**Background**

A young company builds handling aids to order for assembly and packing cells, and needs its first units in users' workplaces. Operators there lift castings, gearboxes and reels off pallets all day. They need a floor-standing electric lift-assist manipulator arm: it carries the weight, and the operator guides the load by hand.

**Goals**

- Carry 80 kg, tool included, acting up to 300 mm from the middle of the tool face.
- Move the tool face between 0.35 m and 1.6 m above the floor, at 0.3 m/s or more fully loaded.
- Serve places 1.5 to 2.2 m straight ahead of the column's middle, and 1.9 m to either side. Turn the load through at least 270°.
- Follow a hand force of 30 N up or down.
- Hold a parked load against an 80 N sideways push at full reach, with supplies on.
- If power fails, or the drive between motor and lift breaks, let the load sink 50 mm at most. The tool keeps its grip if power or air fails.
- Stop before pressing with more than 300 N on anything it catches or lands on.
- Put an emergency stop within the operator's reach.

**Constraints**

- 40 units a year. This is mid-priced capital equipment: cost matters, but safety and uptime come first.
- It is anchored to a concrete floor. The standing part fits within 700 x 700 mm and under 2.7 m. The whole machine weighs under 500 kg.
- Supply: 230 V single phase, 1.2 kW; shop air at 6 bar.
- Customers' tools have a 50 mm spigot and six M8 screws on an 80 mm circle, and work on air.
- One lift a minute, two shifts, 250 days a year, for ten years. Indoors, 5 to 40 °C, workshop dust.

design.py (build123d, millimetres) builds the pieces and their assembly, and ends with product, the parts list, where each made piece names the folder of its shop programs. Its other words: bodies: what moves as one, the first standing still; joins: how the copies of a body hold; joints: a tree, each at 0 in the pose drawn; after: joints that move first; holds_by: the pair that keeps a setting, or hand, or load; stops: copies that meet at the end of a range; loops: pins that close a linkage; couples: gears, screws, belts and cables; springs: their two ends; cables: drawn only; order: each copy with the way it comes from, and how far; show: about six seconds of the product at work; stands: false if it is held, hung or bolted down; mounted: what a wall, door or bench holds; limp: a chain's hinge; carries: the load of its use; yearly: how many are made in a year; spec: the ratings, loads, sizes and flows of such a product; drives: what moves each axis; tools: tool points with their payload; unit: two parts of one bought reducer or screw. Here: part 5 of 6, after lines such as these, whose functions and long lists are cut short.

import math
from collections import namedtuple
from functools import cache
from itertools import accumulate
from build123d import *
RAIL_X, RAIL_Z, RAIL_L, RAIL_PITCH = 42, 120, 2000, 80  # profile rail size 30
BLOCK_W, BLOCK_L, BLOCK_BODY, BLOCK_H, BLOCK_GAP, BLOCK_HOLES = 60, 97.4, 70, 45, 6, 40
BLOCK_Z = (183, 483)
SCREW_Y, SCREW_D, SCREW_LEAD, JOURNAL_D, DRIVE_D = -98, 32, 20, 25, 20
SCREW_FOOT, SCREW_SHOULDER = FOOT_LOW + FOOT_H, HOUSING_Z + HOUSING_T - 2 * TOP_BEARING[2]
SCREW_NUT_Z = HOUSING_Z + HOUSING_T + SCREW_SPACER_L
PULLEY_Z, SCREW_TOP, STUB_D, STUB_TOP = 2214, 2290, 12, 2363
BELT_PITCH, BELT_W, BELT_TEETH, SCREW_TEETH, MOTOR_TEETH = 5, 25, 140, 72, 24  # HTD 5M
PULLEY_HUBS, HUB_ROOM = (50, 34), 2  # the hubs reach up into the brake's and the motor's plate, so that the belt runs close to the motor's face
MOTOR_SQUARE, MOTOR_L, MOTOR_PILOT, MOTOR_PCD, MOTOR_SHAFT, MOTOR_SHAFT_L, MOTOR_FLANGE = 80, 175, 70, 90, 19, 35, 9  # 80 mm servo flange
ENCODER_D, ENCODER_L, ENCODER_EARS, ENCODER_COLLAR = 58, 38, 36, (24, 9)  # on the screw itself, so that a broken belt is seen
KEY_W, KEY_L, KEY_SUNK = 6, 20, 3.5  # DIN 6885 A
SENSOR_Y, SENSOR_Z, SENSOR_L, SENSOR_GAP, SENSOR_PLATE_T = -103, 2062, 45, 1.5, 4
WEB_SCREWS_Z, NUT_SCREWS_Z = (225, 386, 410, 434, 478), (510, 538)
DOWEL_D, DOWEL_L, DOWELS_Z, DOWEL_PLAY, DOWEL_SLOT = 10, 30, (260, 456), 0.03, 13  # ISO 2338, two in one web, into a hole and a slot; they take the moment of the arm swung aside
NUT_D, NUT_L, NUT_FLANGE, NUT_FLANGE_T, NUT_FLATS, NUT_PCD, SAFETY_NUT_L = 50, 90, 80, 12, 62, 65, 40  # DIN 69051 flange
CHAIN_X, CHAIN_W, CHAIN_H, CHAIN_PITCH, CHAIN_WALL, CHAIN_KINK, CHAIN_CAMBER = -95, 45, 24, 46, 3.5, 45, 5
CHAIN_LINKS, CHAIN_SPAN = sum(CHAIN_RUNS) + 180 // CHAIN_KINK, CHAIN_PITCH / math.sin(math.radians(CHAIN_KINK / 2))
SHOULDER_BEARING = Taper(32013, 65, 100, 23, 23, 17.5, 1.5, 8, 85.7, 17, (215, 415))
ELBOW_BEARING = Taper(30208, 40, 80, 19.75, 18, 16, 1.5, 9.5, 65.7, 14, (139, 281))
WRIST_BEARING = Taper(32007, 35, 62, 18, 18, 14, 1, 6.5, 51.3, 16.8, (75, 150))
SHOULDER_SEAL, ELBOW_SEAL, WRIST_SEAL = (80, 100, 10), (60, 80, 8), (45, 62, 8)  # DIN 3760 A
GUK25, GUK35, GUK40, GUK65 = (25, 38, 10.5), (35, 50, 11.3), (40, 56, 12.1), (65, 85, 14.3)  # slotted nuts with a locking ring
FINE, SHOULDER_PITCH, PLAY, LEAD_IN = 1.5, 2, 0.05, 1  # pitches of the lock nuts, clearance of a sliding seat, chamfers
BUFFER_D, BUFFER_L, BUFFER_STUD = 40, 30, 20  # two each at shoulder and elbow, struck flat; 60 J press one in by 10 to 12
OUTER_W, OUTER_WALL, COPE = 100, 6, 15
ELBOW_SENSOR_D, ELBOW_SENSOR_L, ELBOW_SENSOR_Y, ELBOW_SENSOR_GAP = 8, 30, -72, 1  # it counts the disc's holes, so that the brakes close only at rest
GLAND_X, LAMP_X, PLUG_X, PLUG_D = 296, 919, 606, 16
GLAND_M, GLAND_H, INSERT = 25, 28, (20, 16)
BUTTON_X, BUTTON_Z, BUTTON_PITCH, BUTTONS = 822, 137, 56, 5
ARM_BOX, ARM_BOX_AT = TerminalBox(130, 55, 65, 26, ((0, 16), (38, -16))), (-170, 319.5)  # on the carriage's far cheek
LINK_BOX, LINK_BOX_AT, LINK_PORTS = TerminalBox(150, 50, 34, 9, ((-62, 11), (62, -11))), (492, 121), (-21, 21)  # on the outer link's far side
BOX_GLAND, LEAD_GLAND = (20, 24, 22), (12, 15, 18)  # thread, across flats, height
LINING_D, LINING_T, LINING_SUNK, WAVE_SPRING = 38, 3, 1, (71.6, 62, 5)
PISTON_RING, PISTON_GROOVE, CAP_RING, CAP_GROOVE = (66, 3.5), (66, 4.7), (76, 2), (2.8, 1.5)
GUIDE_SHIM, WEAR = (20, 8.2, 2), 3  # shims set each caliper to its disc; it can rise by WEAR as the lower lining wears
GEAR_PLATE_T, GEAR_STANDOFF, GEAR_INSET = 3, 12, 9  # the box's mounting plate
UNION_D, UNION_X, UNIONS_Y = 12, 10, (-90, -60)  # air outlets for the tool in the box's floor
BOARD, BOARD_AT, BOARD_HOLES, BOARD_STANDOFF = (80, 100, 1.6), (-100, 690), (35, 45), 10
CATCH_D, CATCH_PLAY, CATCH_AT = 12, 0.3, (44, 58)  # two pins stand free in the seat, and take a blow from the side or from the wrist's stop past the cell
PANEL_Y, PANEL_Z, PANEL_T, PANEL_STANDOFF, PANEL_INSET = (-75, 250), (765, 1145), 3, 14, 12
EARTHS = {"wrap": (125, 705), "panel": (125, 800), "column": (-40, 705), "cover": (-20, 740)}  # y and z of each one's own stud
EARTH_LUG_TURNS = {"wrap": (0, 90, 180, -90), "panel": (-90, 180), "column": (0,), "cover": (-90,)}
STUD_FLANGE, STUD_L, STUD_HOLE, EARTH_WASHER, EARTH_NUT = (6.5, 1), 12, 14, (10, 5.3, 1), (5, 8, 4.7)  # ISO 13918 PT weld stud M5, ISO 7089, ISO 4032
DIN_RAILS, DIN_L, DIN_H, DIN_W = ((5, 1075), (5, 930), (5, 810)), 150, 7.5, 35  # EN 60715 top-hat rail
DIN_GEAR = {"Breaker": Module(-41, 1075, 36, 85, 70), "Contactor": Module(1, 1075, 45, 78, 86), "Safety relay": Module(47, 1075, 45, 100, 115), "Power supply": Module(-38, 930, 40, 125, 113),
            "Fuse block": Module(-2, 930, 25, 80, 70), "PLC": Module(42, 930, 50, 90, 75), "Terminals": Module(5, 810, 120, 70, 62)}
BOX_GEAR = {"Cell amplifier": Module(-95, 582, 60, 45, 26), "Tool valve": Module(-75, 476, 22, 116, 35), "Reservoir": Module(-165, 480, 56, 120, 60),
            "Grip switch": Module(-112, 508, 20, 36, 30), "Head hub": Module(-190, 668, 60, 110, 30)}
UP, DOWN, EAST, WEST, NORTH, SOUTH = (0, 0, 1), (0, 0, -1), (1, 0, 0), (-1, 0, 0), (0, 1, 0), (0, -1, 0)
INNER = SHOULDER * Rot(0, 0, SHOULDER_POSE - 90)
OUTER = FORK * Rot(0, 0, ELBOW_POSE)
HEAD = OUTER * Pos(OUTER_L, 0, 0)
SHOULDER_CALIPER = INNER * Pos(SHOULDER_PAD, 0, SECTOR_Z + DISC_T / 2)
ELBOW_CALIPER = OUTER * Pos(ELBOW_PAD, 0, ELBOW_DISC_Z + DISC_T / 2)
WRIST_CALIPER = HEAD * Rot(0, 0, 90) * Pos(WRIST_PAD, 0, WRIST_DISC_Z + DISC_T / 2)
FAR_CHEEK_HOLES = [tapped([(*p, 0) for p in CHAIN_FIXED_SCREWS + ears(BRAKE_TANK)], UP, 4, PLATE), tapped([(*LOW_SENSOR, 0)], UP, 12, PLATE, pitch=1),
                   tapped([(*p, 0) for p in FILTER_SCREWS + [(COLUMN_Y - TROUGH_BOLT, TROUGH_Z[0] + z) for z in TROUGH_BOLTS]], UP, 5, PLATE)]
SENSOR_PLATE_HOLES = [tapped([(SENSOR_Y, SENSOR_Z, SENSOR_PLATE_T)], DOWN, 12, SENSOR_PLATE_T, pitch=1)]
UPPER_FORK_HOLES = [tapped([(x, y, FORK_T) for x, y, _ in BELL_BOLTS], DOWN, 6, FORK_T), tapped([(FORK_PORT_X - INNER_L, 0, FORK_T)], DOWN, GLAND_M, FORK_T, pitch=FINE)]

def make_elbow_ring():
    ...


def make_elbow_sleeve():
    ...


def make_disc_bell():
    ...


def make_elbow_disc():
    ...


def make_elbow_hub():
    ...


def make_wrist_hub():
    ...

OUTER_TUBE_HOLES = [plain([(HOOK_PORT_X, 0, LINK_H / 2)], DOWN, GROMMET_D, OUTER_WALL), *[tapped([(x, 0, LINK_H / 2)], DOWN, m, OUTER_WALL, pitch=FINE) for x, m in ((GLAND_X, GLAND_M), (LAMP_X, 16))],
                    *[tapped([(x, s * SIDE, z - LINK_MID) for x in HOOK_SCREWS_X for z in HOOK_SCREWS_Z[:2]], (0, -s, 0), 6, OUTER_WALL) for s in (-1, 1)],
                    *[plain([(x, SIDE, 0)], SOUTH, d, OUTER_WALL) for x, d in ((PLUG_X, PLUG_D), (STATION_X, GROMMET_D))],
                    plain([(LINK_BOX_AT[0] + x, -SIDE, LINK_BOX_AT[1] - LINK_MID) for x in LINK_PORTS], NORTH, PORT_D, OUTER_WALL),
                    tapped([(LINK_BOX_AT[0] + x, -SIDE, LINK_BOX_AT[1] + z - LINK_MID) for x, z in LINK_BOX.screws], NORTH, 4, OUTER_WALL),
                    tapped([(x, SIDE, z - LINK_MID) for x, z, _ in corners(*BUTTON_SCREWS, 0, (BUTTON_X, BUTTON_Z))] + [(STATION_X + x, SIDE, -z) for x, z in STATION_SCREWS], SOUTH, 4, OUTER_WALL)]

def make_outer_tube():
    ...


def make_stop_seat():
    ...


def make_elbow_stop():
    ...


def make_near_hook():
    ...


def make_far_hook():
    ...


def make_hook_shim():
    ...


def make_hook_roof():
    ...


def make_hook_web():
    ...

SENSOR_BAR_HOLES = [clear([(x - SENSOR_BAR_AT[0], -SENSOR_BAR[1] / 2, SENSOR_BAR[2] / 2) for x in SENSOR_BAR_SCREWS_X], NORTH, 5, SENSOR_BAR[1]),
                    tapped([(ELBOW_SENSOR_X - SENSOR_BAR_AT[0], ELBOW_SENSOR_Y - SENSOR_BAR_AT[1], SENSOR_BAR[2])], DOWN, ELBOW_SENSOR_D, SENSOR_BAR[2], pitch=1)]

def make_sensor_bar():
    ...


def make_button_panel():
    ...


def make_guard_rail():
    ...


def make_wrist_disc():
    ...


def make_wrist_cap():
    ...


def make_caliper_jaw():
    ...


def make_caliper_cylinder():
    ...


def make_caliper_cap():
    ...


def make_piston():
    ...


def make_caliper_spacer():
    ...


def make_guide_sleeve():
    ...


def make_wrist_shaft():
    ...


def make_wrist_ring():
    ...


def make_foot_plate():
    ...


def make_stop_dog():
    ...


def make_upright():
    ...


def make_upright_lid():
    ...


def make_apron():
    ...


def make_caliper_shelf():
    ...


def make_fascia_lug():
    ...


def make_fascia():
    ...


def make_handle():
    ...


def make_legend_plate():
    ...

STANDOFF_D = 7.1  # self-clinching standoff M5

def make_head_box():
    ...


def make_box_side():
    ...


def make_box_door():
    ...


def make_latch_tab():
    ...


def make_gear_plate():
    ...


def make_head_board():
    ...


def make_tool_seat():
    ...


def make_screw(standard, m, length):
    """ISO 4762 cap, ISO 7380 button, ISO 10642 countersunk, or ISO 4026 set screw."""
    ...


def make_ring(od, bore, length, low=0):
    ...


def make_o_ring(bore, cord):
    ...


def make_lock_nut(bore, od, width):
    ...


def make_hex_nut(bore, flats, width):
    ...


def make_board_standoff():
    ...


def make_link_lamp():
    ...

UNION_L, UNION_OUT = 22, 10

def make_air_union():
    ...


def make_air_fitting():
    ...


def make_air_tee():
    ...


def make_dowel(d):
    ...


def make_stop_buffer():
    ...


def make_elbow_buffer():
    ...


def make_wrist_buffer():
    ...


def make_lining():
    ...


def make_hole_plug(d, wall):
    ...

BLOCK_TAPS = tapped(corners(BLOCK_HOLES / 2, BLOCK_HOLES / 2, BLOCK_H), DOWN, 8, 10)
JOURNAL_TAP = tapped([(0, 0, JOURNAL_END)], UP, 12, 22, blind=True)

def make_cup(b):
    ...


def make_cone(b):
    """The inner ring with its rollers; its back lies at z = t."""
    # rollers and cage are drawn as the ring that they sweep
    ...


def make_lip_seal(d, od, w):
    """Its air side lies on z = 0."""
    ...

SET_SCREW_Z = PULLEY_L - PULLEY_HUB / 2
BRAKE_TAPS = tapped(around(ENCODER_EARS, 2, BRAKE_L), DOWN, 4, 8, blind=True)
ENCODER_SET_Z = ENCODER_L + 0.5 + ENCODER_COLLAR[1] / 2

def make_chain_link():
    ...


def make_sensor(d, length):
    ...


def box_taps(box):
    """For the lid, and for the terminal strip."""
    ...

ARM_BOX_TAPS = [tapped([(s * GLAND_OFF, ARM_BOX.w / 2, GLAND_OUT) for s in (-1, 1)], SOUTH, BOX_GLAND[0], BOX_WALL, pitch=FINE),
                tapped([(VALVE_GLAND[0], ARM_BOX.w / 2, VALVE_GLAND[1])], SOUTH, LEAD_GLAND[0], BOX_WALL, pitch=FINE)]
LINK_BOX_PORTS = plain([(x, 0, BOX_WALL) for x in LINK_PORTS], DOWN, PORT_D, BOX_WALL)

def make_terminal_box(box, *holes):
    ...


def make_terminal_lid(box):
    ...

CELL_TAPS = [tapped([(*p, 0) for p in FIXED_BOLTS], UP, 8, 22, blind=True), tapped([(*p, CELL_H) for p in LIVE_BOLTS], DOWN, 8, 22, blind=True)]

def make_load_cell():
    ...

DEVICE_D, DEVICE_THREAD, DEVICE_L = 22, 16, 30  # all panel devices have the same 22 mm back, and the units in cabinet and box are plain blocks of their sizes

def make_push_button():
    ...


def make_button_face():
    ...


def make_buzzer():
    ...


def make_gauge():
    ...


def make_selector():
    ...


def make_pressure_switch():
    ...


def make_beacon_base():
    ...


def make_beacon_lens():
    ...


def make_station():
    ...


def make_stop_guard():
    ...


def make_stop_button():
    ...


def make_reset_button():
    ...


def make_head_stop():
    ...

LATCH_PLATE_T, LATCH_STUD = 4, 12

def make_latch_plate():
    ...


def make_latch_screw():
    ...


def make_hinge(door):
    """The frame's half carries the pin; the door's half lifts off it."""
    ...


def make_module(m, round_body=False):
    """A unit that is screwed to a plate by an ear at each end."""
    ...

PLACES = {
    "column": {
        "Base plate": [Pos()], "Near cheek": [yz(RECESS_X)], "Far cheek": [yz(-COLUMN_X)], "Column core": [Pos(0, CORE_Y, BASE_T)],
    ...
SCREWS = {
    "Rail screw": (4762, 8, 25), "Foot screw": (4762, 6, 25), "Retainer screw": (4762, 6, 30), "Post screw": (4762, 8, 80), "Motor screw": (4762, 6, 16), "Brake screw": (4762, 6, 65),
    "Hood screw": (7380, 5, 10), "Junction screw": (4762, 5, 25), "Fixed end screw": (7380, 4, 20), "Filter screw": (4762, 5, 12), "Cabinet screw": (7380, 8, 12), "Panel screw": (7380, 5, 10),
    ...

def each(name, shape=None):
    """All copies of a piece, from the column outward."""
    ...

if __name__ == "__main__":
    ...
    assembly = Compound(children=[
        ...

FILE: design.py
        *each("Elbow ring", make_elbow_ring()),  # Elbow ring
        *each("Elbow sleeve", make_elbow_sleeve()),  # Elbow sleeve
        *each("Elbow nut", make_lock_nut(*GUK40)),  # Elbow nut
        *each("Disc bell", make_disc_bell()),  # Disc bell
        *each("Bell screw"),  # Bell screw
        *each("Elbow disc", make_elbow_disc()),  # Elbow disc
        *each("Disc screw"),  # Disc screw
        *each("Outer tube", make_outer_tube()),  # Outer tube
        *each("Elbow hub", make_elbow_hub()),  # Elbow hub
        *each("Wrist hub", make_wrist_hub()),  # Wrist hub
        *each("Guard rail", make_guard_rail()),  # Guard rail
        *each("Elbow cup", make_cup(ELBOW_BEARING)),  # Elbow cup
        *each("Elbow seal", make_lip_seal(*ELBOW_SEAL)),  # Elbow seal
        *each("Wrist cup", make_cup(WRIST_BEARING)),  # Wrist cup
        *each("Wrist seal", make_lip_seal(*WRIST_SEAL)),  # Wrist seal
        *each("Hook web", make_hook_web()),  # Hook web
        *each("Near hook", make_near_hook()),  # Near hook
        *each("Far hook", make_far_hook()),  # Far hook
        *each("Hook roof", make_hook_roof()),  # Hook roof
        *each("Hook shim", make_hook_shim()),  # Hook shim
        *each("Elbow stop", make_elbow_stop()),  # Elbow stop
        *each("Elbow stop buffer", make_stop_buffer()),  # Elbow stop buffer
        *each("Hook screw"),  # Hook screw
        *each("Sensor bar", make_sensor_bar()),  # Sensor bar
        *each("Bar screw"),  # Bar screw
        *each("Elbow sensor", make_sensor(ELBOW_SENSOR_D, ELBOW_SENSOR_L)),  # Elbow sensor
        *each("Elbow sensor nut", make_hex_nut(ELBOW_SENSOR_D, 13, 4)),  # Elbow sensor nut
        *each("Link lamp", make_link_lamp()),  # Link lamp
        *each("Legend plate", make_legend_plate()),  # Legend plate
        *each("Elbow buffer", make_elbow_buffer()),  # Elbow buffer
        *each("Hole plug", make_hole_plug(PLUG_D, OUTER_WALL)),  # Hole plug
        *each("Button panel", make_button_panel()),  # Button panel
        *each("Button screw"),  # Button screw
        *each("Push button", make_push_button()),  # Push button
        *each("Button face", make_button_face()),  # Button face
        *each("Stop station", make_station()),  # Stop station
        *each("Station screw"),  # Station screw
        *each("Stop guard", make_stop_guard()),  # Stop guard
        *each("Stop button", make_stop_button()),  # Stop button
        *each("Reset button", make_reset_button()),  # Reset button
        *each("Link box", make_terminal_box(LINK_BOX, LINK_BOX_PORTS)),  # Link box
        *each("Link box lid", make_terminal_lid(LINK_BOX)),  # Link box lid
        *each("Stop seat", make_stop_seat()),  # Stop seat
        *each("Wrist buffer", make_wrist_buffer()),  # Wrist buffer
        *each("Wrist disc", make_wrist_disc()),  # Wrist disc
        *each("Wrist cap", make_wrist_cap()),  # Wrist cap
        *each("Wrist cap screw"),  # Wrist cap screw
        *each("Wrist shaft", make_wrist_shaft()),  # Wrist shaft
        *each("Wrist screw"),  # Wrist screw
        *each("Wrist cone", make_cone(WRIST_BEARING)),  # Wrist cone
        *each("Wrist ring", make_wrist_ring()),  # Wrist ring
        *each("Wrist nut", make_lock_nut(*GUK35)),  # Wrist nut
        *each("Foot plate", make_foot_plate()),  # Foot plate
        *each("Upright", make_upright()),  # Upright
        *each("Upright lid", make_upright_lid()),  # Upright lid
        *each("Apron", make_apron()),  # Apron
        *each("Caliper shelf", make_caliper_shelf()),  # Caliper shelf
        *each("Stop dog", make_stop_dog()),  # Stop dog
        *each("Dog screw"),  # Dog screw
        *each("Fascia lug", make_fascia_lug()),  # Fascia lug
        *each("Fascia", make_fascia()),  # Fascia
        *each("Fascia screw"),  # Fascia screw
        *each("Handle", make_handle()),  # Handle
        *each("Handle screw"),  # Handle screw
        *each("Beacon base", make_beacon_base()),  # Beacon base
        *each("Beacon lens", make_beacon_lens()),  # Beacon lens
        *each("Buzzer", make_buzzer()),  # Buzzer
        *each("Pressure switch", make_pressure_switch()),  # Pressure switch
        *each("Selector", make_selector()),  # Selector
        *each("Gauge", make_gauge()),  # Gauge
        *each("Head stop", make_head_stop()),  # Head stop
        *each("Head box", make_head_box()),  # Head box
        *each("Box side", make_box_side()),  # Box side
        *each("Box door", make_box_door()),  # Box door
        *each("Latch tab", make_latch_tab()),  # Latch tab
        *each("Hinge pin half", make_hinge(False)),  # Hinge pin half
        *each("Hinge door half", make_hinge(True)),  # Hinge door half
        *each("Latch plate", make_latch_plate()),  # Latch plate
        *each("Latch screw", make_latch_screw()),  # Latch screw
        *each("Gear standoff", make_ring(STANDOFF_D, 5, GEAR_STANDOFF)),  # Gear standoff
        *each("Gear plate", make_gear_plate()),  # Gear plate
        *each("Cell amplifier", make_module(BOX_GEAR["Cell amplifier"])),  # Cell amplifier
        *each("Tool valve", make_module(BOX_GEAR["Tool valve"])),  # Tool valve
        *each("Reservoir", make_module(BOX_GEAR["Reservoir"], round_body=True)),  # Reservoir
        *each("Grip switch", make_module(BOX_GEAR["Grip switch"])),  # Grip switch
        *each("Head hub", make_module(BOX_GEAR["Head hub"])),  # Head hub
        *each("Board standoff", make_board_standoff()),  # Board standoff
        *each("Head board", make_head_board()),  # Head board
        *each("Board screw"),  # Board screw
        *each("Load cell", make_load_cell()),  # Load cell
        *each("Cell screw"),  # Cell screw
        *each("Tool seat", make_tool_seat()),  # Tool seat
        *each("Seat screw"),  # Seat screw
        *each("Catch pin", make_dowel(CATCH_D)),  # Catch pin
        *each("Air union", make_air_union()),  # Air union
        *each("Union nut", make_hex_nut(UNION_D, 15, 2.5)),  # Union nut
        *each("Caliper jaw", make_caliper_jaw()),  # Caliper jaw
        *each("Caliper cylinder", make_caliper_cylinder()),  # Caliper cylinder
        *each("Caliper cap", make_caliper_cap()),  # Caliper cap
        *each("Cap ring", make_o_ring(*CAP_RING)),  # Cap ring
        *each("Return spring", make_ring(*WAVE_SPRING)),  # Return spring
        *each("Lining", make_lining()),  # Lining
        *each("Cap screw"),  # Cap screw
        *each("Port plug", make_screw(4026, 5, 5)),  # Port plug
        *each("Guide shim", make_ring(*GUIDE_SHIM)),  # Guide shim
        *each("Guide sleeve", make_guide_sleeve()),  # Guide sleeve
        *each("Guide screw"),  # Guide screw
        *each("Caliper spacer", make_caliper_spacer()),  # Caliper spacer
        *each("Shoulder caliper bolt"),  # Shoulder caliper bolt
        *each("Air tee", make_air_tee()),  # Air tee
        *each("Piston", make_piston()),  # Piston
        *each("Piston ring", make_o_ring(*PISTON_RING)),  # Piston ring
        *each("Long guide bolt"),  # Long guide bolt
        *each("Short guide bolt"),  # Short guide bolt
        *each("Bridge screw"),  # Bridge screw
        *each("Air fitting", make_air_fitting()),  # Air fitting
        *each("Chain link", make_chain_link()),  # Chain link
    ])


# ======== The product
def copies(name, body=None):
    """The names of a piece's copies, on that body or on all."""
    owners = [owner for owner, pieces in PLACES.items() for _ in pieces.get(name, [])]
    return [f"{name}-{k}" for k, owner in enumerate(owners, 1) if body in (None, owner)]


def point(frame, *p):
    return [round(v, 3) for v in (frame * Pos(p or (0, 0, 0))).position]


def toward(frame, way):
    return [round(v, 6) for v in (frame * Pos(way)).position - frame.position]


YELLOW, WHITE, ZINC, BLACKENED, STAINLESS, ALUMINIUM = "#e6c428 paint", "white paint", "zinc steel", "blackened steel", "stainless steel", "aluminium"
S235, S355, DC01, C45, ALLOY, S304, A6061 = "mild steel S235", "structural steel S355", "steel DC01", "steel C45", "alloy steel 42CrMo4", "stainless steel 304", "aluminium 6061-T6"
MADE = [
    (S235, YELLOW, ["Base plate", "Near cheek", "Far cheek", "Column core", "Rail pad", "Gusset", "Top plate", "Foot housing", "Carriage plate", "Stop block", "Elbow stop", "End cap", "Link strip",
                    "Guard rail", "Near hook", "Far hook", "Hook roof", "Disc bell", "Foot plate", "Upright", "Upright lid", "Apron", "Caliper shelf", "Fascia lug", "Latch tab"]),
    (S355, YELLOW, ["Carriage cheek", "Carriage port cheek", "Shoulder hub", "Inner tube", "Shaft pad", "Fork block", "Lower fork", "Upper fork", "Outer tube", "Elbow hub", "Wrist hub", "Stop seat", "Stop dog"]),
    (DC01, YELLOW, ["Hood", "Hood side", "Button panel", "Fascia", "Head box", "Box side", "Box door"]),
    (DC01, WHITE, ["Cabinet wrap", "Cabinet floor", "Cabinet roof", "Cabinet cover"]),
    (S235, ZINC, ["Bearing retainer", "Post", "Brake post", "Motor plate", "Brake plate", "Sensor plate", "Chain spacer", "Sensor flag", "Chain arm", "Caliper spacer", "Sensor bar", "Hub spacer", "Cabinet panel", "Gear plate"]),
    (S235, BLACKENED, ["Slide plate", "Slide web", "Slide foot"]),
    (S235, "black paint", ["Handle"]),
    (C45, ZINC, ["Top housing", "Screw spacer", "Shoulder ring", "Elbow ring", "Elbow sleeve", "Wrist ring", "Guide sleeve"]),
    (ALLOY, ZINC, ["Shoulder shaft", "Elbow pin", "Wrist shaft"]),  # bought hardened and tempered, 30 HRC
    (S304, STAINLESS, ["Shoulder sector", "Side lug", "Front lug", "Elbow disc", "Wrist disc", "Legend plate", "Lug shim", "Saddle shim", "Hook shim"]),
    (A6061, ALUMINIUM, ["Nut block", "Saddle", "Chain trough", "Wrist cap", "Caliper jaw", "Caliper cylinder", "Caliper cap", "Piston"]),
    (A6061, YELLOW, ["Hook web"]),
    (A6061, "black paint", ["Tool seat"]),
    ("FR4", "green", ["Head board"]),
]


def thread(male, d, pitch, start, end):
    return {"male": male, "d": d, "pitch": pitch, "from": start if isinstance(start, tuple) else (0, 0, start), "to": end if isinstance(end, tuple) else (0, 0, end)}


def taps(*tables):
    return [thread(False, h.thread[0], h.pitch, tuple(p), tuple(a + h.thread[1] * v for a, v in zip(p, h.way))) for h in tables for p in h.at]


def unit(bought, material, finish, grams, threads=None, **more):
    return {"bought": bought, "material": material, "finish": finish, "grams": grams, **({"threads": threads} if threads else {}), **more}


GUIDE, BALL_SCREW = f"profile rail and carriage 30, standard, {RAIL_L} long, 38.7 kN", f"ball screw and nut {SCREW_D} x {SCREW_LEAD} with safety nut, thread {SCREW_SHOULDER - SCREW_FOOT} long, 25 kN"
SERVO, SPRING_BRAKE = "AC servo motor 230 V 1 kW, 3000 rpm, 80 flange, with absolute encoder and 24 V holding brake", "spring-applied brake 16 N m, 24 V, bore 20, 128 x 57.4, flange"
STACK_LIGHT, STATION_UNIT = "stack light 24 V 3 W, three tiers, on a pole", "emergency stop station, 2 NC, with guard and reset button"
ENCODER_UNIT, GLAND_UNIT = f"hollow-shaft safety encoder 58, bore {STUB_D}, sin/cos, 24 V, with stator coupling", f"brass cable gland M{GLAND_M}x1.5 with a three-hole insert"
BEACON_UNIT, BUTTON_UNIT, VALVE_UNIT = "wall beacon 24 V 3 W, red", "push button 22 mm, momentary, 2 NO, 24 V", "solenoid valve 3/2, 24 V 3 W, normally open, G1/8"
ON_PANEL, BEARING_STEEL, PLASTIC = [thread(True, DEVICE_D, FINE, 0, -DEVICE_THREAD)], "bearing steel 100Cr6", "PA6"
BOUGHT = {
    "Rail": unit(GUIDE, BEARING_STEEL, "ground steel", 8940), "Guide block": unit(GUIDE, BEARING_STEEL, "ground steel", 880, taps(BLOCK_TAPS)),
    "Ball screw": unit(BALL_SCREW, BEARING_STEEL, "dark grey steel", 12800, [thread(True, SCREW_D, SCREW_LEAD, SCREW_FOOT, SCREW_SHOULDER), thread(True, JOURNAL_D, FINE, SCREW_NUT_Z - 3, PULLEY_Z), *taps(JOURNAL_TAP)]),
    "Ball nut": unit(BALL_SCREW, BEARING_STEEL, "grey steel", 935, [thread(False, SCREW_D, SCREW_LEAD, NUT_FLANGE_T - NUT_L, NUT_FLANGE_T)]),
    "Safety nut": unit(BALL_SCREW, "phosphor bronze", "bronze", 340),
    **{f"Foot bearing {ring}": unit("angular contact ball bearing 7005 AC, sealed, 25 x 47 x 12, matched DB", BEARING_STEEL, "ground steel", grams) for ring, grams in (("outer", 55), ("inner", 25))},
    "End washer": unit("heavy washer DIN7349 M12, 30 x 6", "steel", ZINC, 27),
    "Top bearing outer": unit("angular contact ball bearing 7205 B, sealed, 25 x 52 x 15", BEARING_STEEL, "ground steel", 90), "Top bearing inner": unit("angular contact ball bearing 7205 B, sealed, 25 x 52 x 15", BEARING_STEEL, "ground steel", 40),
    "Low buffer": unit("polyurethane buffer sleeve 56 x 36", "rubber", "black rubber", 105), "Top buffer": unit("polyurethane buffer sleeve 50 x 36", "rubber", "black rubber", 90),
    "Servo motor": unit(SERVO, "aluminium", "black paint", 3100), "Servo rotor": unit(SERVO, "steel", "bright steel", 900),
    "Screw brake": unit(SPRING_BRAKE, S235, ZINC, 2574, taps(BRAKE_TAPS)), "Brake armature": unit(SPRING_BRAKE, S235, "grey steel", 626), "Brake rotor": unit(SPRING_BRAKE, "steel hub, aluminium disc with linings", "black", 255),
    "Belt": unit(f"timing belt round-tooth 5 mm, {BELT_W} wide, endless, 700 long, 140 teeth", "rubber", "black rubber", 59, flexible=True),
    "Screw pulley": unit(f"timing pulley HTD 5M, 72 teeth, {BELT_W} mm belt, bore 20, keyway", A6061, ALUMINIUM, 800, [thread(False, 6, 1, (0, DRIVE_D / 2, SET_SCREW_Z), (0, PULLEY_HUBS[0] / 2, SET_SCREW_Z))]),
    "Motor pulley": unit(f"timing pulley HTD 5M, 24 teeth, {BELT_W} mm belt, bore 19, keyway", C45, BLACKENED, 200, [thread(False, 5, 0.8, (0, MOTOR_SHAFT / 2, SET_SCREW_Z), (0, PULLEY_HUBS[1] / 2, SET_SCREW_Z))]),
    "Screw encoder": unit(ENCODER_UNIT, "aluminium", ALUMINIUM, 240), "Encoder shaft": unit(ENCODER_UNIT, S304, STAINLESS, 55, [thread(False, 4, 0.7, (STUB_D / 2, 0, ENCODER_SET_Z), (ENCODER_COLLAR[0] / 2, 0, ENCODER_SET_Z))]),
    "Hub circlip": unit("shaft circlip DIN 471 20 x 1.2, groove 19 x 1.3", "spring steel", "blackened spring steel", 1.3),
    "Key": unit(f"parallel key DIN 6885 A 6 x 6 x {KEY_L}", C45, "bright steel", 5), "Post washer": {"bought": "ISO7089 M8"},
    **{name: unit(f"slotted lock nut GUK M{size[0]}x{pitch} with a nylon ring", C45, "bright steel", grams, [thread(False, size[0], pitch, 0, size[2])])
       for name, size, pitch, grams in (("Screw lock nut", GUK25, FINE, 40), ("Shoulder nut", GUK65, SHOULDER_PITCH, 220), ("Elbow nut", GUK40, FINE, 90), ("Wrist nut", GUK35, FINE, 70))},
    **{f"{joint} {ring}": unit(f"taper roller bearing {b.name}, {b.bore} x {b.od} x {b.t}", BEARING_STEEL, "ground steel", grams)
       for joint, b in (("Shoulder", SHOULDER_BEARING), ("Elbow", ELBOW_BEARING), ("Wrist", WRIST_BEARING)) for ring, grams in zip(("cup", "cone"), b.grams)},
    **{f"{joint} seal": unit("rotary shaft seal {} x {} x {}, type A, nbr".format(*size), "rubber", "black rubber", grams) for joint, size, grams in (("Shoulder", SHOULDER_SEAL, 61), ("Elbow", ELBOW_SEAL, 39), ("Wrist", WRIST_SEAL, 25))},
    "Grease nipple": unit("cone-head grease nipple M6 x 1", ZINC, ZINC, 3, [thread(True, 6, 1, -5.5, 0)]),
    **{name: unit(f"polyurethane buffer {BUFFER_D} x {BUFFER_L} on a steel plate, stud M8 x {BUFFER_STUD}, 80 Shore A", "rubber", "black rubber", 72, [thread(True, 8, 1.25, 0, -BUFFER_STUD)]) for name in ("Shoulder buffer", "Elbow stop buffer")},
    "Elbow buffer": unit("polyurethane buffer pad 28 x 44 x 6, 90 Shore A", "rubber", "black rubber", 9),
    "Wrist buffer": unit("polyurethane buffer block 36 x 26, 42 long, 80 Shore A", "rubber", "#c9a227 rubber", 47), "Catch pin": {"bought": f"ISO2338 {CATCH_D}x{DOWEL_L}"}, "Dowel": {"bought": f"ISO2338 {DOWEL_D}x{DOWEL_L}"},
    "Guide bush": unit("wrapped composite bush 14 x 16 x 10", "mild steel strip with sintered bronze and PTFE lining", "tin-plated steel", 3.5), "Guide shim": unit("laminated shim washer 8 x 20 x 2, peeled to suit", S304, STAINLESS, 4),
    "Piston ring": {"bought": "ORING {}x{}".format(*PISTON_RING), "material": "rubber NBR"}, "Cap ring": {"bought": "ORING {}x{}".format(*CAP_RING), "material": "rubber NBR"},
    "Port plug": unit("sealing plug M5 x 5, hexagon socket, coated with thread sealant", "brass", "nickel", 0.6, [thread(True, 5, 0.8, 0, -5)]),
    "Air union": unit("push-in bulkhead union M12x1, 4 mm tube, 10 bar", "brass", "nickel", 22, [thread(True, UNION_D, 1, 0, -UNION_L)]),
    "Union nut": unit("hex lock nut M12x1, 15 across flats, 2.5 high", "brass", "nickel", 2, [thread(False, UNION_D, 1, 0, 2.5)]),
    "Return spring": unit("crest-to-crest wave spring for a 72 bore, free height 15, 250 N at 5", "spring steel", "bright steel", 14), "Lining": unit("brake lining 38 x 3, friction 0.45", "phenolic laminate", "dark grey plastic", 7),
    "Air tee": unit("push-in branch tee M5, 4 mm tube, 10 bar", "brass", "nickel", 9, [thread(True, 5, 0.8, 0, -4)]), "Air fitting": unit("push-in Y fitting M5, two 4 mm tubes, 10 bar", "brass", "nickel", 12, [thread(True, 5, 0.8, 0, -4)]),
    "Brake valve": unit(VALVE_UNIT, "aluminium", ALUMINIUM, 110), "Valve coil": unit(VALVE_UNIT, PLASTIC, "black plastic", 60), "Air filter": unit("filter regulator G1/4 with a 24 V pressure switch, 10 bar", "aluminium", ALUMINIUM, 340),
    "Tool valve": unit("solenoid valve 5/2, bistable, two coils 24 V 3 W, G1/8", "aluminium", ALUMINIUM, 210), "Reservoir": unit("air reservoir 0.25 l with check valve, 10 bar", "aluminium", ALUMINIUM, 260),
    "Brake reservoir": unit("air reservoir 0.75 l with check valve, 10 bar", "aluminium", ALUMINIUM, 520),
    **{f"{name} box": unit("die-cast enclosure {} x {} x {}, IP65".format(*box), "aluminium", finish, grams, taps(*box_taps(box), *glands))
       for name, box, glands, finish, grams in (("Arm", ARM_BOX, ARM_BOX_TAPS, "light grey paint", 265), ("Link", LINK_BOX, [], YELLOW, 155))},
    **{f"{name} box lid": unit("lid with gasket for a die-cast enclosure {} x {}".format(*box), "aluminium", finish, grams) for name, box, finish, grams in (("Arm", ARM_BOX, "light grey paint", 58), ("Link", LINK_BOX, YELLOW, 60))},
    "Terminal strip": unit("plug-in terminal strip 24 V 8 A, 26 ways at 3.5, with a keyed plug on each side", PLASTIC, "green plastic", 70),
    **{name: unit(f"cable gland M{size[0]}x1.5", PLASTIC, "grey plastic", grams, [thread(True, size[0], FINE, 0, -6)]) for name, size, grams in (("Box gland", BOX_GLAND, 9), ("Lead gland", LEAD_GLAND, 3))},
    **{name: unit("steel-filled epoxy resin, pourable bedding grade", "epoxy resin", "dark grey plastic", grams) for name, grams in (("Rail bed", 340), ("Foot bed", 19), ("Top bed", 44))},
    "Housing washer": unit("hardened clamping washer DIN6340 M6, 17 x 3", "steel C45", BLACKENED, 4.6),
    **{name: unit(f"energy chain {CHAIN_H} x {CHAIN_W}, R60, {CHAIN_LINKS} links, with end brackets", PLASTIC, "black plastic", grams) for name, grams in (("Chain link", 20), ("Chain moving end", 26), ("Chain fixed end", 26))},
    "Port bush": unit("rubber grommet sleeve for a 32 hole", "rubber", "black rubber", 4), "Deck grommet": unit("split rubber grommet for a 32 hole, five cables", "rubber", "black rubber", 12),
    "Earth lug": unit("ring terminal M5, 2.5 mm2, for earth", "copper", "tin", 1), "Earth lock washer": unit("serrated lock washer DIN 6798 A M5", "spring steel", ZINC, 0.3),
    "Earth stud": unit(f"weld stud M5 x {STUD_L}, ISO 13918 PT, steel 4.8, copper plated", S235, "copper plated steel", 1.7, [thread(True, 5, 0.8, 2, STUD_L)]),
    "Earth washer": {"bought": "ISO7089 M5"}, "Earth nut": {"bought": "ISO4032 M5"},
    "Cabinet washer": unit("large or penny washer ISO7093 M8, 24 x 2, zinc steel", "steel", ZINC, 6),
    "Elbow sensor": unit("inductive proximity sensor M8x1, 24 V, PNP", "brass", "nickel", 12, [thread(True, ELBOW_SENSOR_D, 1, 0, ELBOW_SENSOR_L)]),
    "Elbow sensor nut": unit("sensor nut M8x1", "brass", "nickel", 2, [thread(False, ELBOW_SENSOR_D, 1, 0, 4)]),
    "Limit sensor": unit("inductive proximity sensor M12x1, 24 V, PNP", "brass", "nickel", 25, [thread(True, 12, 1, 0, SENSOR_L)]), "Sensor nut": unit("sensor nut M12x1", "brass", "nickel", 4, [thread(False, 12, 1, 0, 4)]),
    "Junction box": unit("sensor junction box 24 V, die-cast", "aluminium", "light grey paint", 110),
    "Grommet": unit("rubber grommet for a 16 hole", "rubber", "black rubber", 2), "Hole plug": unit("hole plug 16", "LDPE", "black plastic", 2), "Access plug": unit("hole plug 32", "LDPE", "black plastic", 3),
    "Cable gland": unit(GLAND_UNIT, "brass", "nickel", 60, [thread(True, GLAND_M, FINE, 0, -7)]), "Gland insert": unit(GLAND_UNIT, "rubber", "black rubber", 3),
    "Link lamp": unit("dome lamp M16x1.5, 24 V LED, amber", "PC", "#9a5a1e plastic", 14, [thread(True, 16, FINE, 0, -14)]),
    "Push button": unit(BUTTON_UNIT, "zinc", "chrome", 40, ON_PANEL), "Button face": unit(BUTTON_UNIT, PLASTIC, "grey plastic", 2), "Panel nut": unit("ring nut M22x1.5", PLASTIC, "black plastic", 2, [thread(False, DEVICE_D, FINE, 0, 5)]),
    "Stop station": unit(STATION_UNIT, "PC", "grey plastic", 220), "Stop guard": unit(STATION_UNIT, "PC", "yellow plastic", 25), "Stop button": unit(STATION_UNIT, "PC", "red plastic", 20), "Reset button": unit(STATION_UNIT, "PC", "black plastic", 5),
    "Beacon base": unit(BEACON_UNIT, "ABS", "black plastic", 80, ON_PANEL), "Beacon lens": unit(BEACON_UNIT, "PC", "#d0202a plastic", 90), "Buzzer": unit("panel buzzer 22 mm, 24 V", "ABS", "black plastic", 20, ON_PANEL),
    "Pressure switch": unit("digital pressure switch 30 x 30, 24 V, 10 bar", "ABS", "black plastic", 45, ON_PANEL), "Selector": unit("selector switch 22 mm, raise and lower, spring return to the middle, 24 V", "zinc", "chrome", 45, ON_PANEL),
    "Head stop": unit("emergency stop button 22 mm, 40 head, 2 NC, 24 V", PLASTIC, "red plastic", 55, ON_PANEL),
    "Gauge": unit("panel pressure gauge 40, 10 bar", "steel", "chrome", 80, ON_PANEL), "Mains inlet": unit("circular mains inlet 230 V 16 A, L N PE", PLASTIC, "black plastic", 60, ON_PANEL),
    "Isolator": unit("isolator switch 230 V 16 A, two poles", PLASTIC, "red plastic", 90, ON_PANEL), "Stack light": unit(STACK_LIGHT, "ABS", "black plastic", 160, ON_PANEL), "Stack cap": unit(STACK_LIGHT, "ABS", "black plastic", 15),
    "Amber tier": unit(STACK_LIGHT, "PC", "#d98a2b plastic", 55), "Red tier": unit(STACK_LIGHT, "PC", "#c01820 plastic", 55), "Green tier": unit(STACK_LIGHT, "PC", "#2e9e30 plastic", 55),
    "Latch plate": unit("captive wing latch M6", PLASTIC, "black plastic", 4), "Latch screw": unit("captive wing latch M6", S304, STAINLESS, 12, [thread(True, 6, 1, 0, -LATCH_STUD)]),
    "Hinge pin half": unit("weld-on lift-off hinge 8 x 60", S235, YELLOW, 24), "Hinge door half": unit("weld-on lift-off hinge 8 x 60", S235, YELLOW, 15),
    "Panel standoff": {"bought": f"STANDOFF M5x{PANEL_STANDOFF}"}, "Gear standoff": {"bought": f"STANDOFF M5x{GEAR_STANDOFF}"}, "Cover nut": {"bought": "CLINCH M5"},
    "Board standoff": unit("hexagon standoff M3 x 10, male and female", "brass", "nickel", 2, [thread(True, 3, 0.5, 0, -GEAR_PLATE_T - 2), thread(False, 3, 0.5, BOARD_STANDOFF, 4)]),
    "Load cell": unit("single-point load cell 3 kN, OIML C3, 150 x 45 x 40, off-centre moment 440 N m in use and 660 at the limit", "aluminium 7075-T6", ALUMINIUM, 560, taps(*CELL_TAPS)),
    "Cell amplifier": unit("load cell amplifier 24 V, 4 to 20 mA", "ABS", "grey plastic", 90), "Grip switch": unit("pressure switch 24 V, PNP, 10 bar, 4 mm tube", "ABS", "black plastic", 35),
    "Head hub": unit("IO-Link hub 24 V, 8 inputs, 4 outputs, 16-bit input 4 to 20 mA", "ABS", "dark grey plastic", 130),
    "DIN rail": unit(f"top-hat rail 35 x 7.5, {DIN_L} long", "galvanised steel DX51D", ZINC, 52), "Servo drive": unit("servo drive 230 V 1 kW, 6 A, 18 A peak, flat mounting, with safe torque off, torque feed-forward and a limit for each quadrant", "ABS", "dark grey plastic", 1700),
    "Braking resistor": unit("braking resistor 50 ohm 300 W in a perforated guard, with thermal cut-out", "aluminium", ALUMINIUM, 800), "Mains filter": unit("mains filter 230 V 10 A", "steel", ZINC, 350),
    "Breaker": unit("circuit breaker 230 V C10, two poles", PLASTIC, "light grey plastic", 220), "Contactor": unit("contactor 230 V 12 A, coil 24 V", PLASTIC, "light grey plastic", 350),
    "Power supply": unit("DIN power supply 230 V to 24 V 5 A", "aluminium", ALUMINIUM, 600), "PLC": unit("PLC 24 V, 16 inputs, 16 outputs, IO-Link port", "ABS", "dark grey plastic", 400),
    "Safety relay": unit("safety relay 24 V, two channels, with speed and standstill monitor for two encoders", PLASTIC, "yellow plastic", 330),
    "Terminals": unit("two-tier terminal blocks 2.5 mm2, 44 ways and four for earth", PLASTIC, "grey plastic", 420), "Fuse block": unit("fuse terminals 24 V, four ways, 2 A each", PLASTIC, "grey plastic", 70),
    **{name: {"bought": f"ISO{standard} M{m}x{length}"} for name, (standard, m, length) in SCREWS.items()},
}
PIECES = {**{name: {"folder": name.lower().replace(" ", "_"), "material": material, "finish": finish} for material, finish, names in MADE for name in names}, **BOUGHT}
for painted in ("Hood screw", "Hook screw", "Fascia screw", "Button screw"):
    PIECES[painted]["finish"] = YELLOW
PIECES["Cover screw"]["finish"] = WHITE

PIECES["Sensor plate"]["threads"], PIECES["Far cheek"]["threads"], PIECES["Sensor bar"]["threads"] = taps(*SENSOR_PLATE_HOLES), taps(*FAR_CHEEK_HOLES), taps(SENSOR_BAR_HOLES[1])
PIECES["Upper fork"]["threads"], PIECES["Outer tube"]["threads"] = taps(*UPPER_FORK_HOLES), taps(*[h for h in OUTER_TUBE_HOLES if h.thread])


def join(kind, first, second, body=None):
    """Joins copy to copy where both pieces have as many, and else each to each."""
    a, b = copies(first, body), copies(second, body)
    return [[x, y, kind] for x, y in (zip(a, b) if len(a) == len(b) else [(x, y) for x in a for y in b])]


def joins(kind, *chains):
    """In each list, the first piece is joined to all the others."""
    return [j for first, *others in chains for other in others for j in join(kind, first, other)]


PIVOTS = {"shoulder": ("inner link", SHOULDER_CALIPER), "elbow": ("outer link", ELBOW_CALIPER), "wrist": ("head", WRIST_CALIPER)}  # the link that carries each caliper
BRACKETS = ("Saddle", "Hook roof", "Caliper shelf")
JOINS = [
    # MAG fillet welds on plate and tube; TIG on sheet and on the stainless sector; the studs by capacitor discharge. Screws in the lift and the arm get medium threadlocker.
    # Each fork is welded all round to the block before the tube goes in: 12 deep in its bevels, and a fillet of throat 8 in front. The folded, loaded elbow gives 36 MPa of shear there, and a pick-up 26.
    # The tube is butt-welded through at its sides, and has fillets of throat 6 at the lips' ends and flare welds along them. Preheat the block to 100 C; grind the seams flush at the sides
    # The slide's webs have fillets of leg 5, which pause for 20 at each block screw; the gusset's fillet pauses for 30 at the low sensor's nut, so that heads and nut seat on flat plate
    *joins("weld", ["Column core", "Rail pad", "Near cheek", "Far cheek"], ["Base plate", "Near cheek", "Far cheek", "Column core", "Gusset"], ["Top plate", "Near cheek", "Far cheek"],
           ["Hood", "Hood side"], ["Cabinet wrap", "Cabinet floor", "Cabinet roof"], ["Slide plate", "Slide web"], ["Slide foot", "Slide web"],
           ["Carriage plate", "Carriage cheek", "Carriage port cheek"], ["Shoulder hub", "Carriage cheek", "Carriage port cheek"], ["Shoulder sector", "Side lug", "Front lug"],
           ["Inner tube", "End cap", "Shaft pad", "Link strip", "Fork block"], ["Fork block", "Lower fork", "Upper fork"], ["Outer tube", "Elbow hub", "Wrist hub", "Guard rail", "Elbow stop", "Stop seat"], ["Hook roof", "Near hook", "Far hook"],
           ["Upright", "Foot plate", "Apron", "Fascia lug", "Head box", "Hinge pin half"], ["Apron", "Caliper shelf"], ["Head box", "Box side", "Latch tab"], ["Box door", "Hinge door half"]),
    *[[f"Gusset-{k}", f"{side} cheek-1", "weld"] for k, side in enumerate(("Near", "Near", "Far", "Far", "Near", "Far"), 1)],
    ["Stop block-1", "Carriage port cheek-1", "weld"], ["Stop block-2", "Carriage cheek-1", "weld"],
    *[[f"{wall}-1", stud, "weld"] for stud, wall in zip(copies("Earth stud"), ("Cabinet wrap", "Cabinet panel", "Near cheek", "Cabinet cover"))],
    *[[dowel, "Slide web-2", "press"] for dowel in copies("Dowel")], *[j for (link, _), wall in zip(PIVOTS.values(), BRACKETS) for j in join("press", wall, "Guide bush", link)],
    # the top bearings' outer rings are a transition fit that the retainer clamps; the safety nut comes screwed to its ball nut; rubber bushes hold by their squeeze
    *joins("press", ["Top housing", "Top bearing outer"], ["Ball screw", "Foot bearing inner", "Top bearing inner"], ["Ball nut", "Safety nut"],
           ["Shoulder hub", "Shoulder cup", "Shoulder seal"], ["Elbow hub", "Elbow cup", "Elbow seal"], ["Wrist hub", "Wrist cup", "Wrist seal"],
           ["Foot plate", "Catch pin"], ["Top plate", "Deck grommet"], ["Cabinet wrap", "Panel standoff"], ["Cabinet cover", "Cover nut"], ["Box side", "Gear standoff"]),
    *[[bush, f"{wall}-1", "press"] for bush, wall in zip(copies("Port bush"), ("Far cheek", "Far cheek", "Near cheek", "Near cheek", "Carriage port cheek", "Outer tube", "Outer tube"))],
    *[[grommet, f"{wall}-1", "press"] for grommet, wall in zip(copies("Grommet"), ("Top plate", "Cabinet wrap", "Inner tube", "Outer tube", "Outer tube", "Upright"))],
    *joins("snap", ["Outer tube", "Hole plug"], ["Inner tube", "Access plug"], ["Ball screw", "Hub circlip"]),
    *joins("glue", ["Foot housing", "Low buffer"], ["Top housing", "Top buffer"], ["Outer tube", "Elbow buffer"], ["Stop seat", "Wrist buffer"], ["Rail pad", "Rail bed"], ["Base plate", "Foot bed"], ["Top plate", "Top bed"]),
    *join("glue", "Outer tube", "Legend plate", "outer link"), *join("glue", "Fascia", "Legend plate", "head"),
    *[j for joint in PIVOTS for j in join("glue", "Lining", "Caliper jaw", f"{joint} caliper") + join("glue", "Lining", "Piston", f"{joint} piston")],
    *[[f"{name}-1", f"DIN rail-{[z for _, z in DIN_RAILS].index(m.z) + 1}", "snap"] for name, m in DIN_GEAR.items()],
]


# ---- Order of assembly
def put(body, names, way=None, travel=None, only=None):
    """One step; without a way, each copy comes along its own z axis, and those that come the same way share a step."""
    names = names.split(" + ")
    found = [(c, p) for n in names for k, (c, p) in enumerate(zip(copies(n, body), PLACES[body][n])) if only is None or k in only]
    steps = {}
    for name, place in found:
        steps.setdefault(tuple(way or toward(place, UP)), []).append(name)
    return [{"put": these, "from": list(w), "travel": travel or SCREWS.get(names[0], (0, 0, 30))[2] + 6} for w, these in steps.items()]


def one_by_one(body, name):
    return [step for k in range(len(PLACES[body][name])) for step in put(body, name, only=[k])]


def together(names, way, travel):
    return [{"put": names, "from": list(way), "travel": travel}]


def group(name, *steps):
    return [{"group": name, "steps": [s for some in steps for s in some]}]


def bring(name, way=None, travel=None, path=None):
    return [{"put": ["@" + name], **({"path": path} if path else {"from": list(way), "travel": travel})}]


def bearing(joint, k):
    return together([f"{joint} cup-{k}", f"{joint} cone-{k}"], (DOWN, UP)[k - 1], 45)


def cylinder_group(joint, port):
    body, piston = f"{joint} caliper", f"{joint} piston"
    return group(f"{joint} cylinder", put(body, "Caliper cylinder"), put(body, "Return spring"),
                 group(piston, put(piston, "Piston"), put(piston, "Piston ring"), put(piston, "Lining", DOWN)), bring(piston, UP, 30),
                 put(body, "Cap ring"), put(body, "Caliper cap"), put(body, "Cap screw"), put(body, "Port plug"), put(body, port))


def jaw_group(joint):
    return group(f"{joint} jaw", put(f"{joint} caliper", "Caliper jaw"), put(f"{joint} caliper", "Lining"))


def hanging_caliper(joint, port):
    body = f"{joint} caliper"
    return group(body, jaw_group(joint), bring(f"{joint} jaw", UP, 30), cylinder_group(joint, port), bring(f"{joint} cylinder", UP, 30), put(body, "Bridge screw"), one_by_one(body, "Guide shim"))


def hung(joint):
    return [step for name in ("Guide sleeve", "Long guide bolt", "Short guide bolt") for step in put(f"{joint} caliper", name)]


def earth_stud(name):
    return put(C, "Earth stud", only=[list(EARTHS).index(name)])


def earth_lugs(name):
    k = list(EARTHS).index(name)
    first = sum(map(len, list(EARTH_LUG_TURNS.values())[:k]))
    return [*put(C, "Earth washer", only=[k]), *[step for n in range(len(EARTH_LUG_TURNS[name])) for step in put(C, "Earth lug", only=[first + n])],
            *put(C, "Earth lock washer", only=[k]), *put(C, "Earth nut", only=[k])]


def bedded(name):
    return [{"put": [bed], "in_place": "poured"} for bed in copies(name)]


def wired(body, name, *fittings):
    """A terminal box, with what goes in before its lid."""
    return [step for steps in (put(body, f"{name} box"), put(body, "Box screw", travel=70), *fittings, put(body, "Terminal strip", travel=60), put(body, "Strip screw", travel=60),
                               put(body, f"{name} box lid"), put(body, "Lid screw")) for step in steps]


def far(way, length):
    return [v * length for v in way]


ALONG_INNER, ALONG_OUTER, TO_FRONT, TO_REAR, TO_ELBOW = toward(INNER, EAST), toward(OUTER, EAST), toward(HEAD, NORTH), toward(HEAD, SOUTH), toward(OUTER, WEST)
C, K, I, O, H = "column", "carriage", "inner link", "outer link", "head"
CS, CE, CW = (f"{joint} caliper" for joint in PIVOTS)

HEAD_STEPS = group(
    "head", put(H, "Foot plate"), put(H, "Upright"), put(H, "Apron", TO_FRONT), put(H, "Caliper shelf", TO_FRONT), put(H, "Fascia lug", TO_FRONT, only=range(6)), put(H, "Fascia lug", UP, only=[6, 7]),
    group("box", put(H, "Head box"), put(H, "Latch tab"), put(H, "Box side", TO_ELBOW), put(H, "Gear standoff", TO_ELBOW)), bring("box", TO_REAR, 40), put(H, "Hinge pin half", ALONG_OUTER), put(H, "Grommet"),
    put(H, "Guide bush"), put(H, "Catch pin", DOWN), put(H, "Load cell", TO_REAR, 200), put(H, "Cell screw"), *[[{"put": copies(name), "path": [far(UP, 55), far(TO_REAR, 220)]}] for name in ("Tool seat", "Seat screw")],
    put(H, "Wrist shaft", DOWN), put(H, "Wrist screw"),
    put(H, "Handle", TO_ELBOW, only=[0]), put(H, "Handle", ALONG_OUTER, only=[1]),
    [{"put": copies("Handle screw")[k:k + 2], "path": [far(way, 40), far(UP, 20), far(TO_FRONT, 60)]} for k, way in ((0, ALONG_OUTER), (2, TO_ELBOW))], put(H, "Gauge"), put(H, "Panel nut", only=[4]),
    group("gear", put(H, "Gear plate"), *[put(H, name) for name in BOX_GEAR], put(H, "Unit screw"), put(H, "Board standoff"), put(H, "Head board"), put(H, "Board screw")),
    bring("gear", ALONG_OUTER, 140), put(H, "Panel screw"), put(H, "Air union"), [{"put": copies("Union nut"), "path": [far(UP, UNION_L + 2), far(ALONG_OUTER, 90)]}],
    group("fascia", put(H, "Fascia"), put(H, "Beacon base + Beacon lens", travel=40), *[put(H, name, travel=40) for name in ("Buzzer", "Pressure switch", "Selector")], put(H, "Panel nut", only=range(4)), put(H, "Legend plate")),
    bring("fascia", TO_FRONT, 50), group("lid", put(H, "Upright lid"), put(H, "Head stop", travel=40), put(H, "Panel nut", only=[5])), bring("lid", UP, 50), put(H, "Fascia screw"),
    group("door", put(H, "Box door"), put(H, "Hinge door half", ALONG_OUTER)), bring("door", path=[far(UP, 25), far(TO_REAR, 10), far(ALONG_OUTER, 60)]), put(H, "Latch plate + Latch screw", only=[0]), put(H, "Latch plate + Latch screw", only=[1]))

OUTER_STEPS = group(
    "outer link", put(O, "Outer tube"), put(O, "Elbow hub", TO_ELBOW, 60), put(O, "Wrist hub", ALONG_OUTER, 70), put(O, "Guard rail", TO_FRONT), put(O, "Elbow stop"), put(O, "Stop seat", travel=45),
    put(O, "Wrist buffer"), put(O, "Grease nipple"), put(O, "Elbow stop buffer"),
    bearing("Elbow", 1), bearing("Elbow", 2), put(O, "Elbow seal", DOWN, only=[0]), put(O, "Elbow seal", UP, only=[1]), put(I, "Elbow ring", DOWN, only=[0]), put(I, "Elbow ring", UP, only=[1]),
    bearing("Wrist", 1), bearing("Wrist", 2), put(O, "Wrist seal", DOWN, only=[0]), put(O, "Wrist seal", UP, only=[1]),
    put(O, "Wrist disc"), put(O, "Disc screw"),
    HEAD_STEPS, bring("head", UP, 130), put(H, "Wrist ring", DOWN), put(H, "Wrist nut"), put(O, "Wrist cap", DOWN), put(O, "Wrist cap screw"), put(H, "Stop dog", DOWN, 60), put(H, "Dog screw", travel=45),
    hanging_caliper("wrist", "Air fitting"), bring("wrist caliper", TO_FRONT, 120), hung("wrist"),
    group("buttons", put(O, "Button panel"), *[put(O, "Push button + Button face", travel=40, only=[k]) for k in range(BUTTONS)], put(O, "Panel nut")),
    bring("buttons", path=[far(TO_FRONT, 32), far(UP, 80)]), put(O, "Button screw"), put(O, "Link lamp"), put(O, "Legend plate"), put(O, "Hole plug"), wired(O, "Link", put(O, "Port bush", travel=65)))

ARM_STEPS = group(
    "arm", put(K, "Carriage plate"), put(K, "Carriage cheek", SOUTH), put(K, "Carriage port cheek", SOUTH), put(K, "Shoulder hub", SOUTH, 100), put(K, "Stop block", SOUTH, 50), put(K, "Grease nipple"),
    bearing("Shoulder", 1), bearing("Shoulder", 2), put(K, "Shoulder seal", DOWN, only=[0]), put(K, "Shoulder seal", UP, only=[1]),
    group("sector", put(K, "Shoulder sector"), put(K, "Side lug", UP), put(K, "Front lug", UP)), bring("sector", DOWN, 110), put(K, "Lug shim", UP), put(K, "Lug screw"), put(K, "Shoulder buffer"),
    group("inner link", put(I, "Inner tube"), put(I, "End cap", toward(INNER, WEST)), put(I, "Shaft pad"), put(I, "Link strip"),
          group("fork", put(I, "Fork block"), put(I, "Lower fork", DOWN), put(I, "Upper fork")), bring("fork", ALONG_INNER, 40), put(I, "Shoulder shaft"), put(I, "Flange screw")),
    bring("inner link", DOWN, 200), put(I, "Shoulder ring"), put(I, "Shoulder nut"),
    group("shoulder caliper", put(I, "Saddle"), put(I, "Guide bush"), put(CS, "Guide sleeve", travel=75), put(CS, "Guide shim", UP), jaw_group("shoulder"), bring("shoulder jaw", UP, 30), put(CS, "Guide screw", travel=95),
          cylinder_group("shoulder", "Air tee"), bring("shoulder cylinder", UP, 30), put(CS, "Caliper spacer"), put(CS, "Shoulder caliper bolt")),
    bring("shoulder caliper", path=[far(ALONG_INNER, 75), far(UP, 100)]), put(I, "Saddle shim", DOWN), put(I, "Saddle screw"), put(I, "Grommet"), put(I, "Access plug"),
    OUTER_STEPS, bring("outer link", ALONG_OUTER, 120), put(I, "Elbow pin", DOWN, 170), put(I, "Pin screw"), put(I, "Elbow sleeve", travel=40), put(I, "Elbow nut"), put(I, "Disc bell"), put(I, "Bell screw"),
    put(I, "Elbow disc"), put(I, "Disc screw"), put(O, "Grommet"),
    group("hook", put(O, "Hook roof"), put(O, "Near hook", TO_FRONT), put(O, "Far hook", TO_REAR), put(O, "Hook web", ALONG_OUTER, 90), put(O, "Guide bush"),
          hanging_caliper("elbow", "Air tee"), bring("elbow caliper", DOWN, 80), hung("elbow")),
    bring("hook", path=[far(ALONG_OUTER, 75), far(UP, 140)]), put(O, "Hook shim", DOWN, 80), put(O, "Hook screw"), put(O, "Sensor bar", TO_REAR), put(O, "Bar screw"), put(O, "Elbow sensor"), put(O, "Elbow sensor nut"),
    put(I, "Cable gland + Gland insert", UP), put(O, "Cable gland + Gland insert", UP), put(O, "Elbow buffer", travel=15), put(O, "Stop station + Stop guard + Stop button + Reset button"), put(O, "Station screw"))

UNDER_BLOCKS = [k for k, place in enumerate(PLACES[C]["Rail screw"]) if any(abs(place.position.Z - z) < BLOCK_L / 2 + 7 for z in BLOCK_Z)]
LOW_SCREWS = (0, len(WEB_SCREWS_Z + NUT_SCREWS_Z))
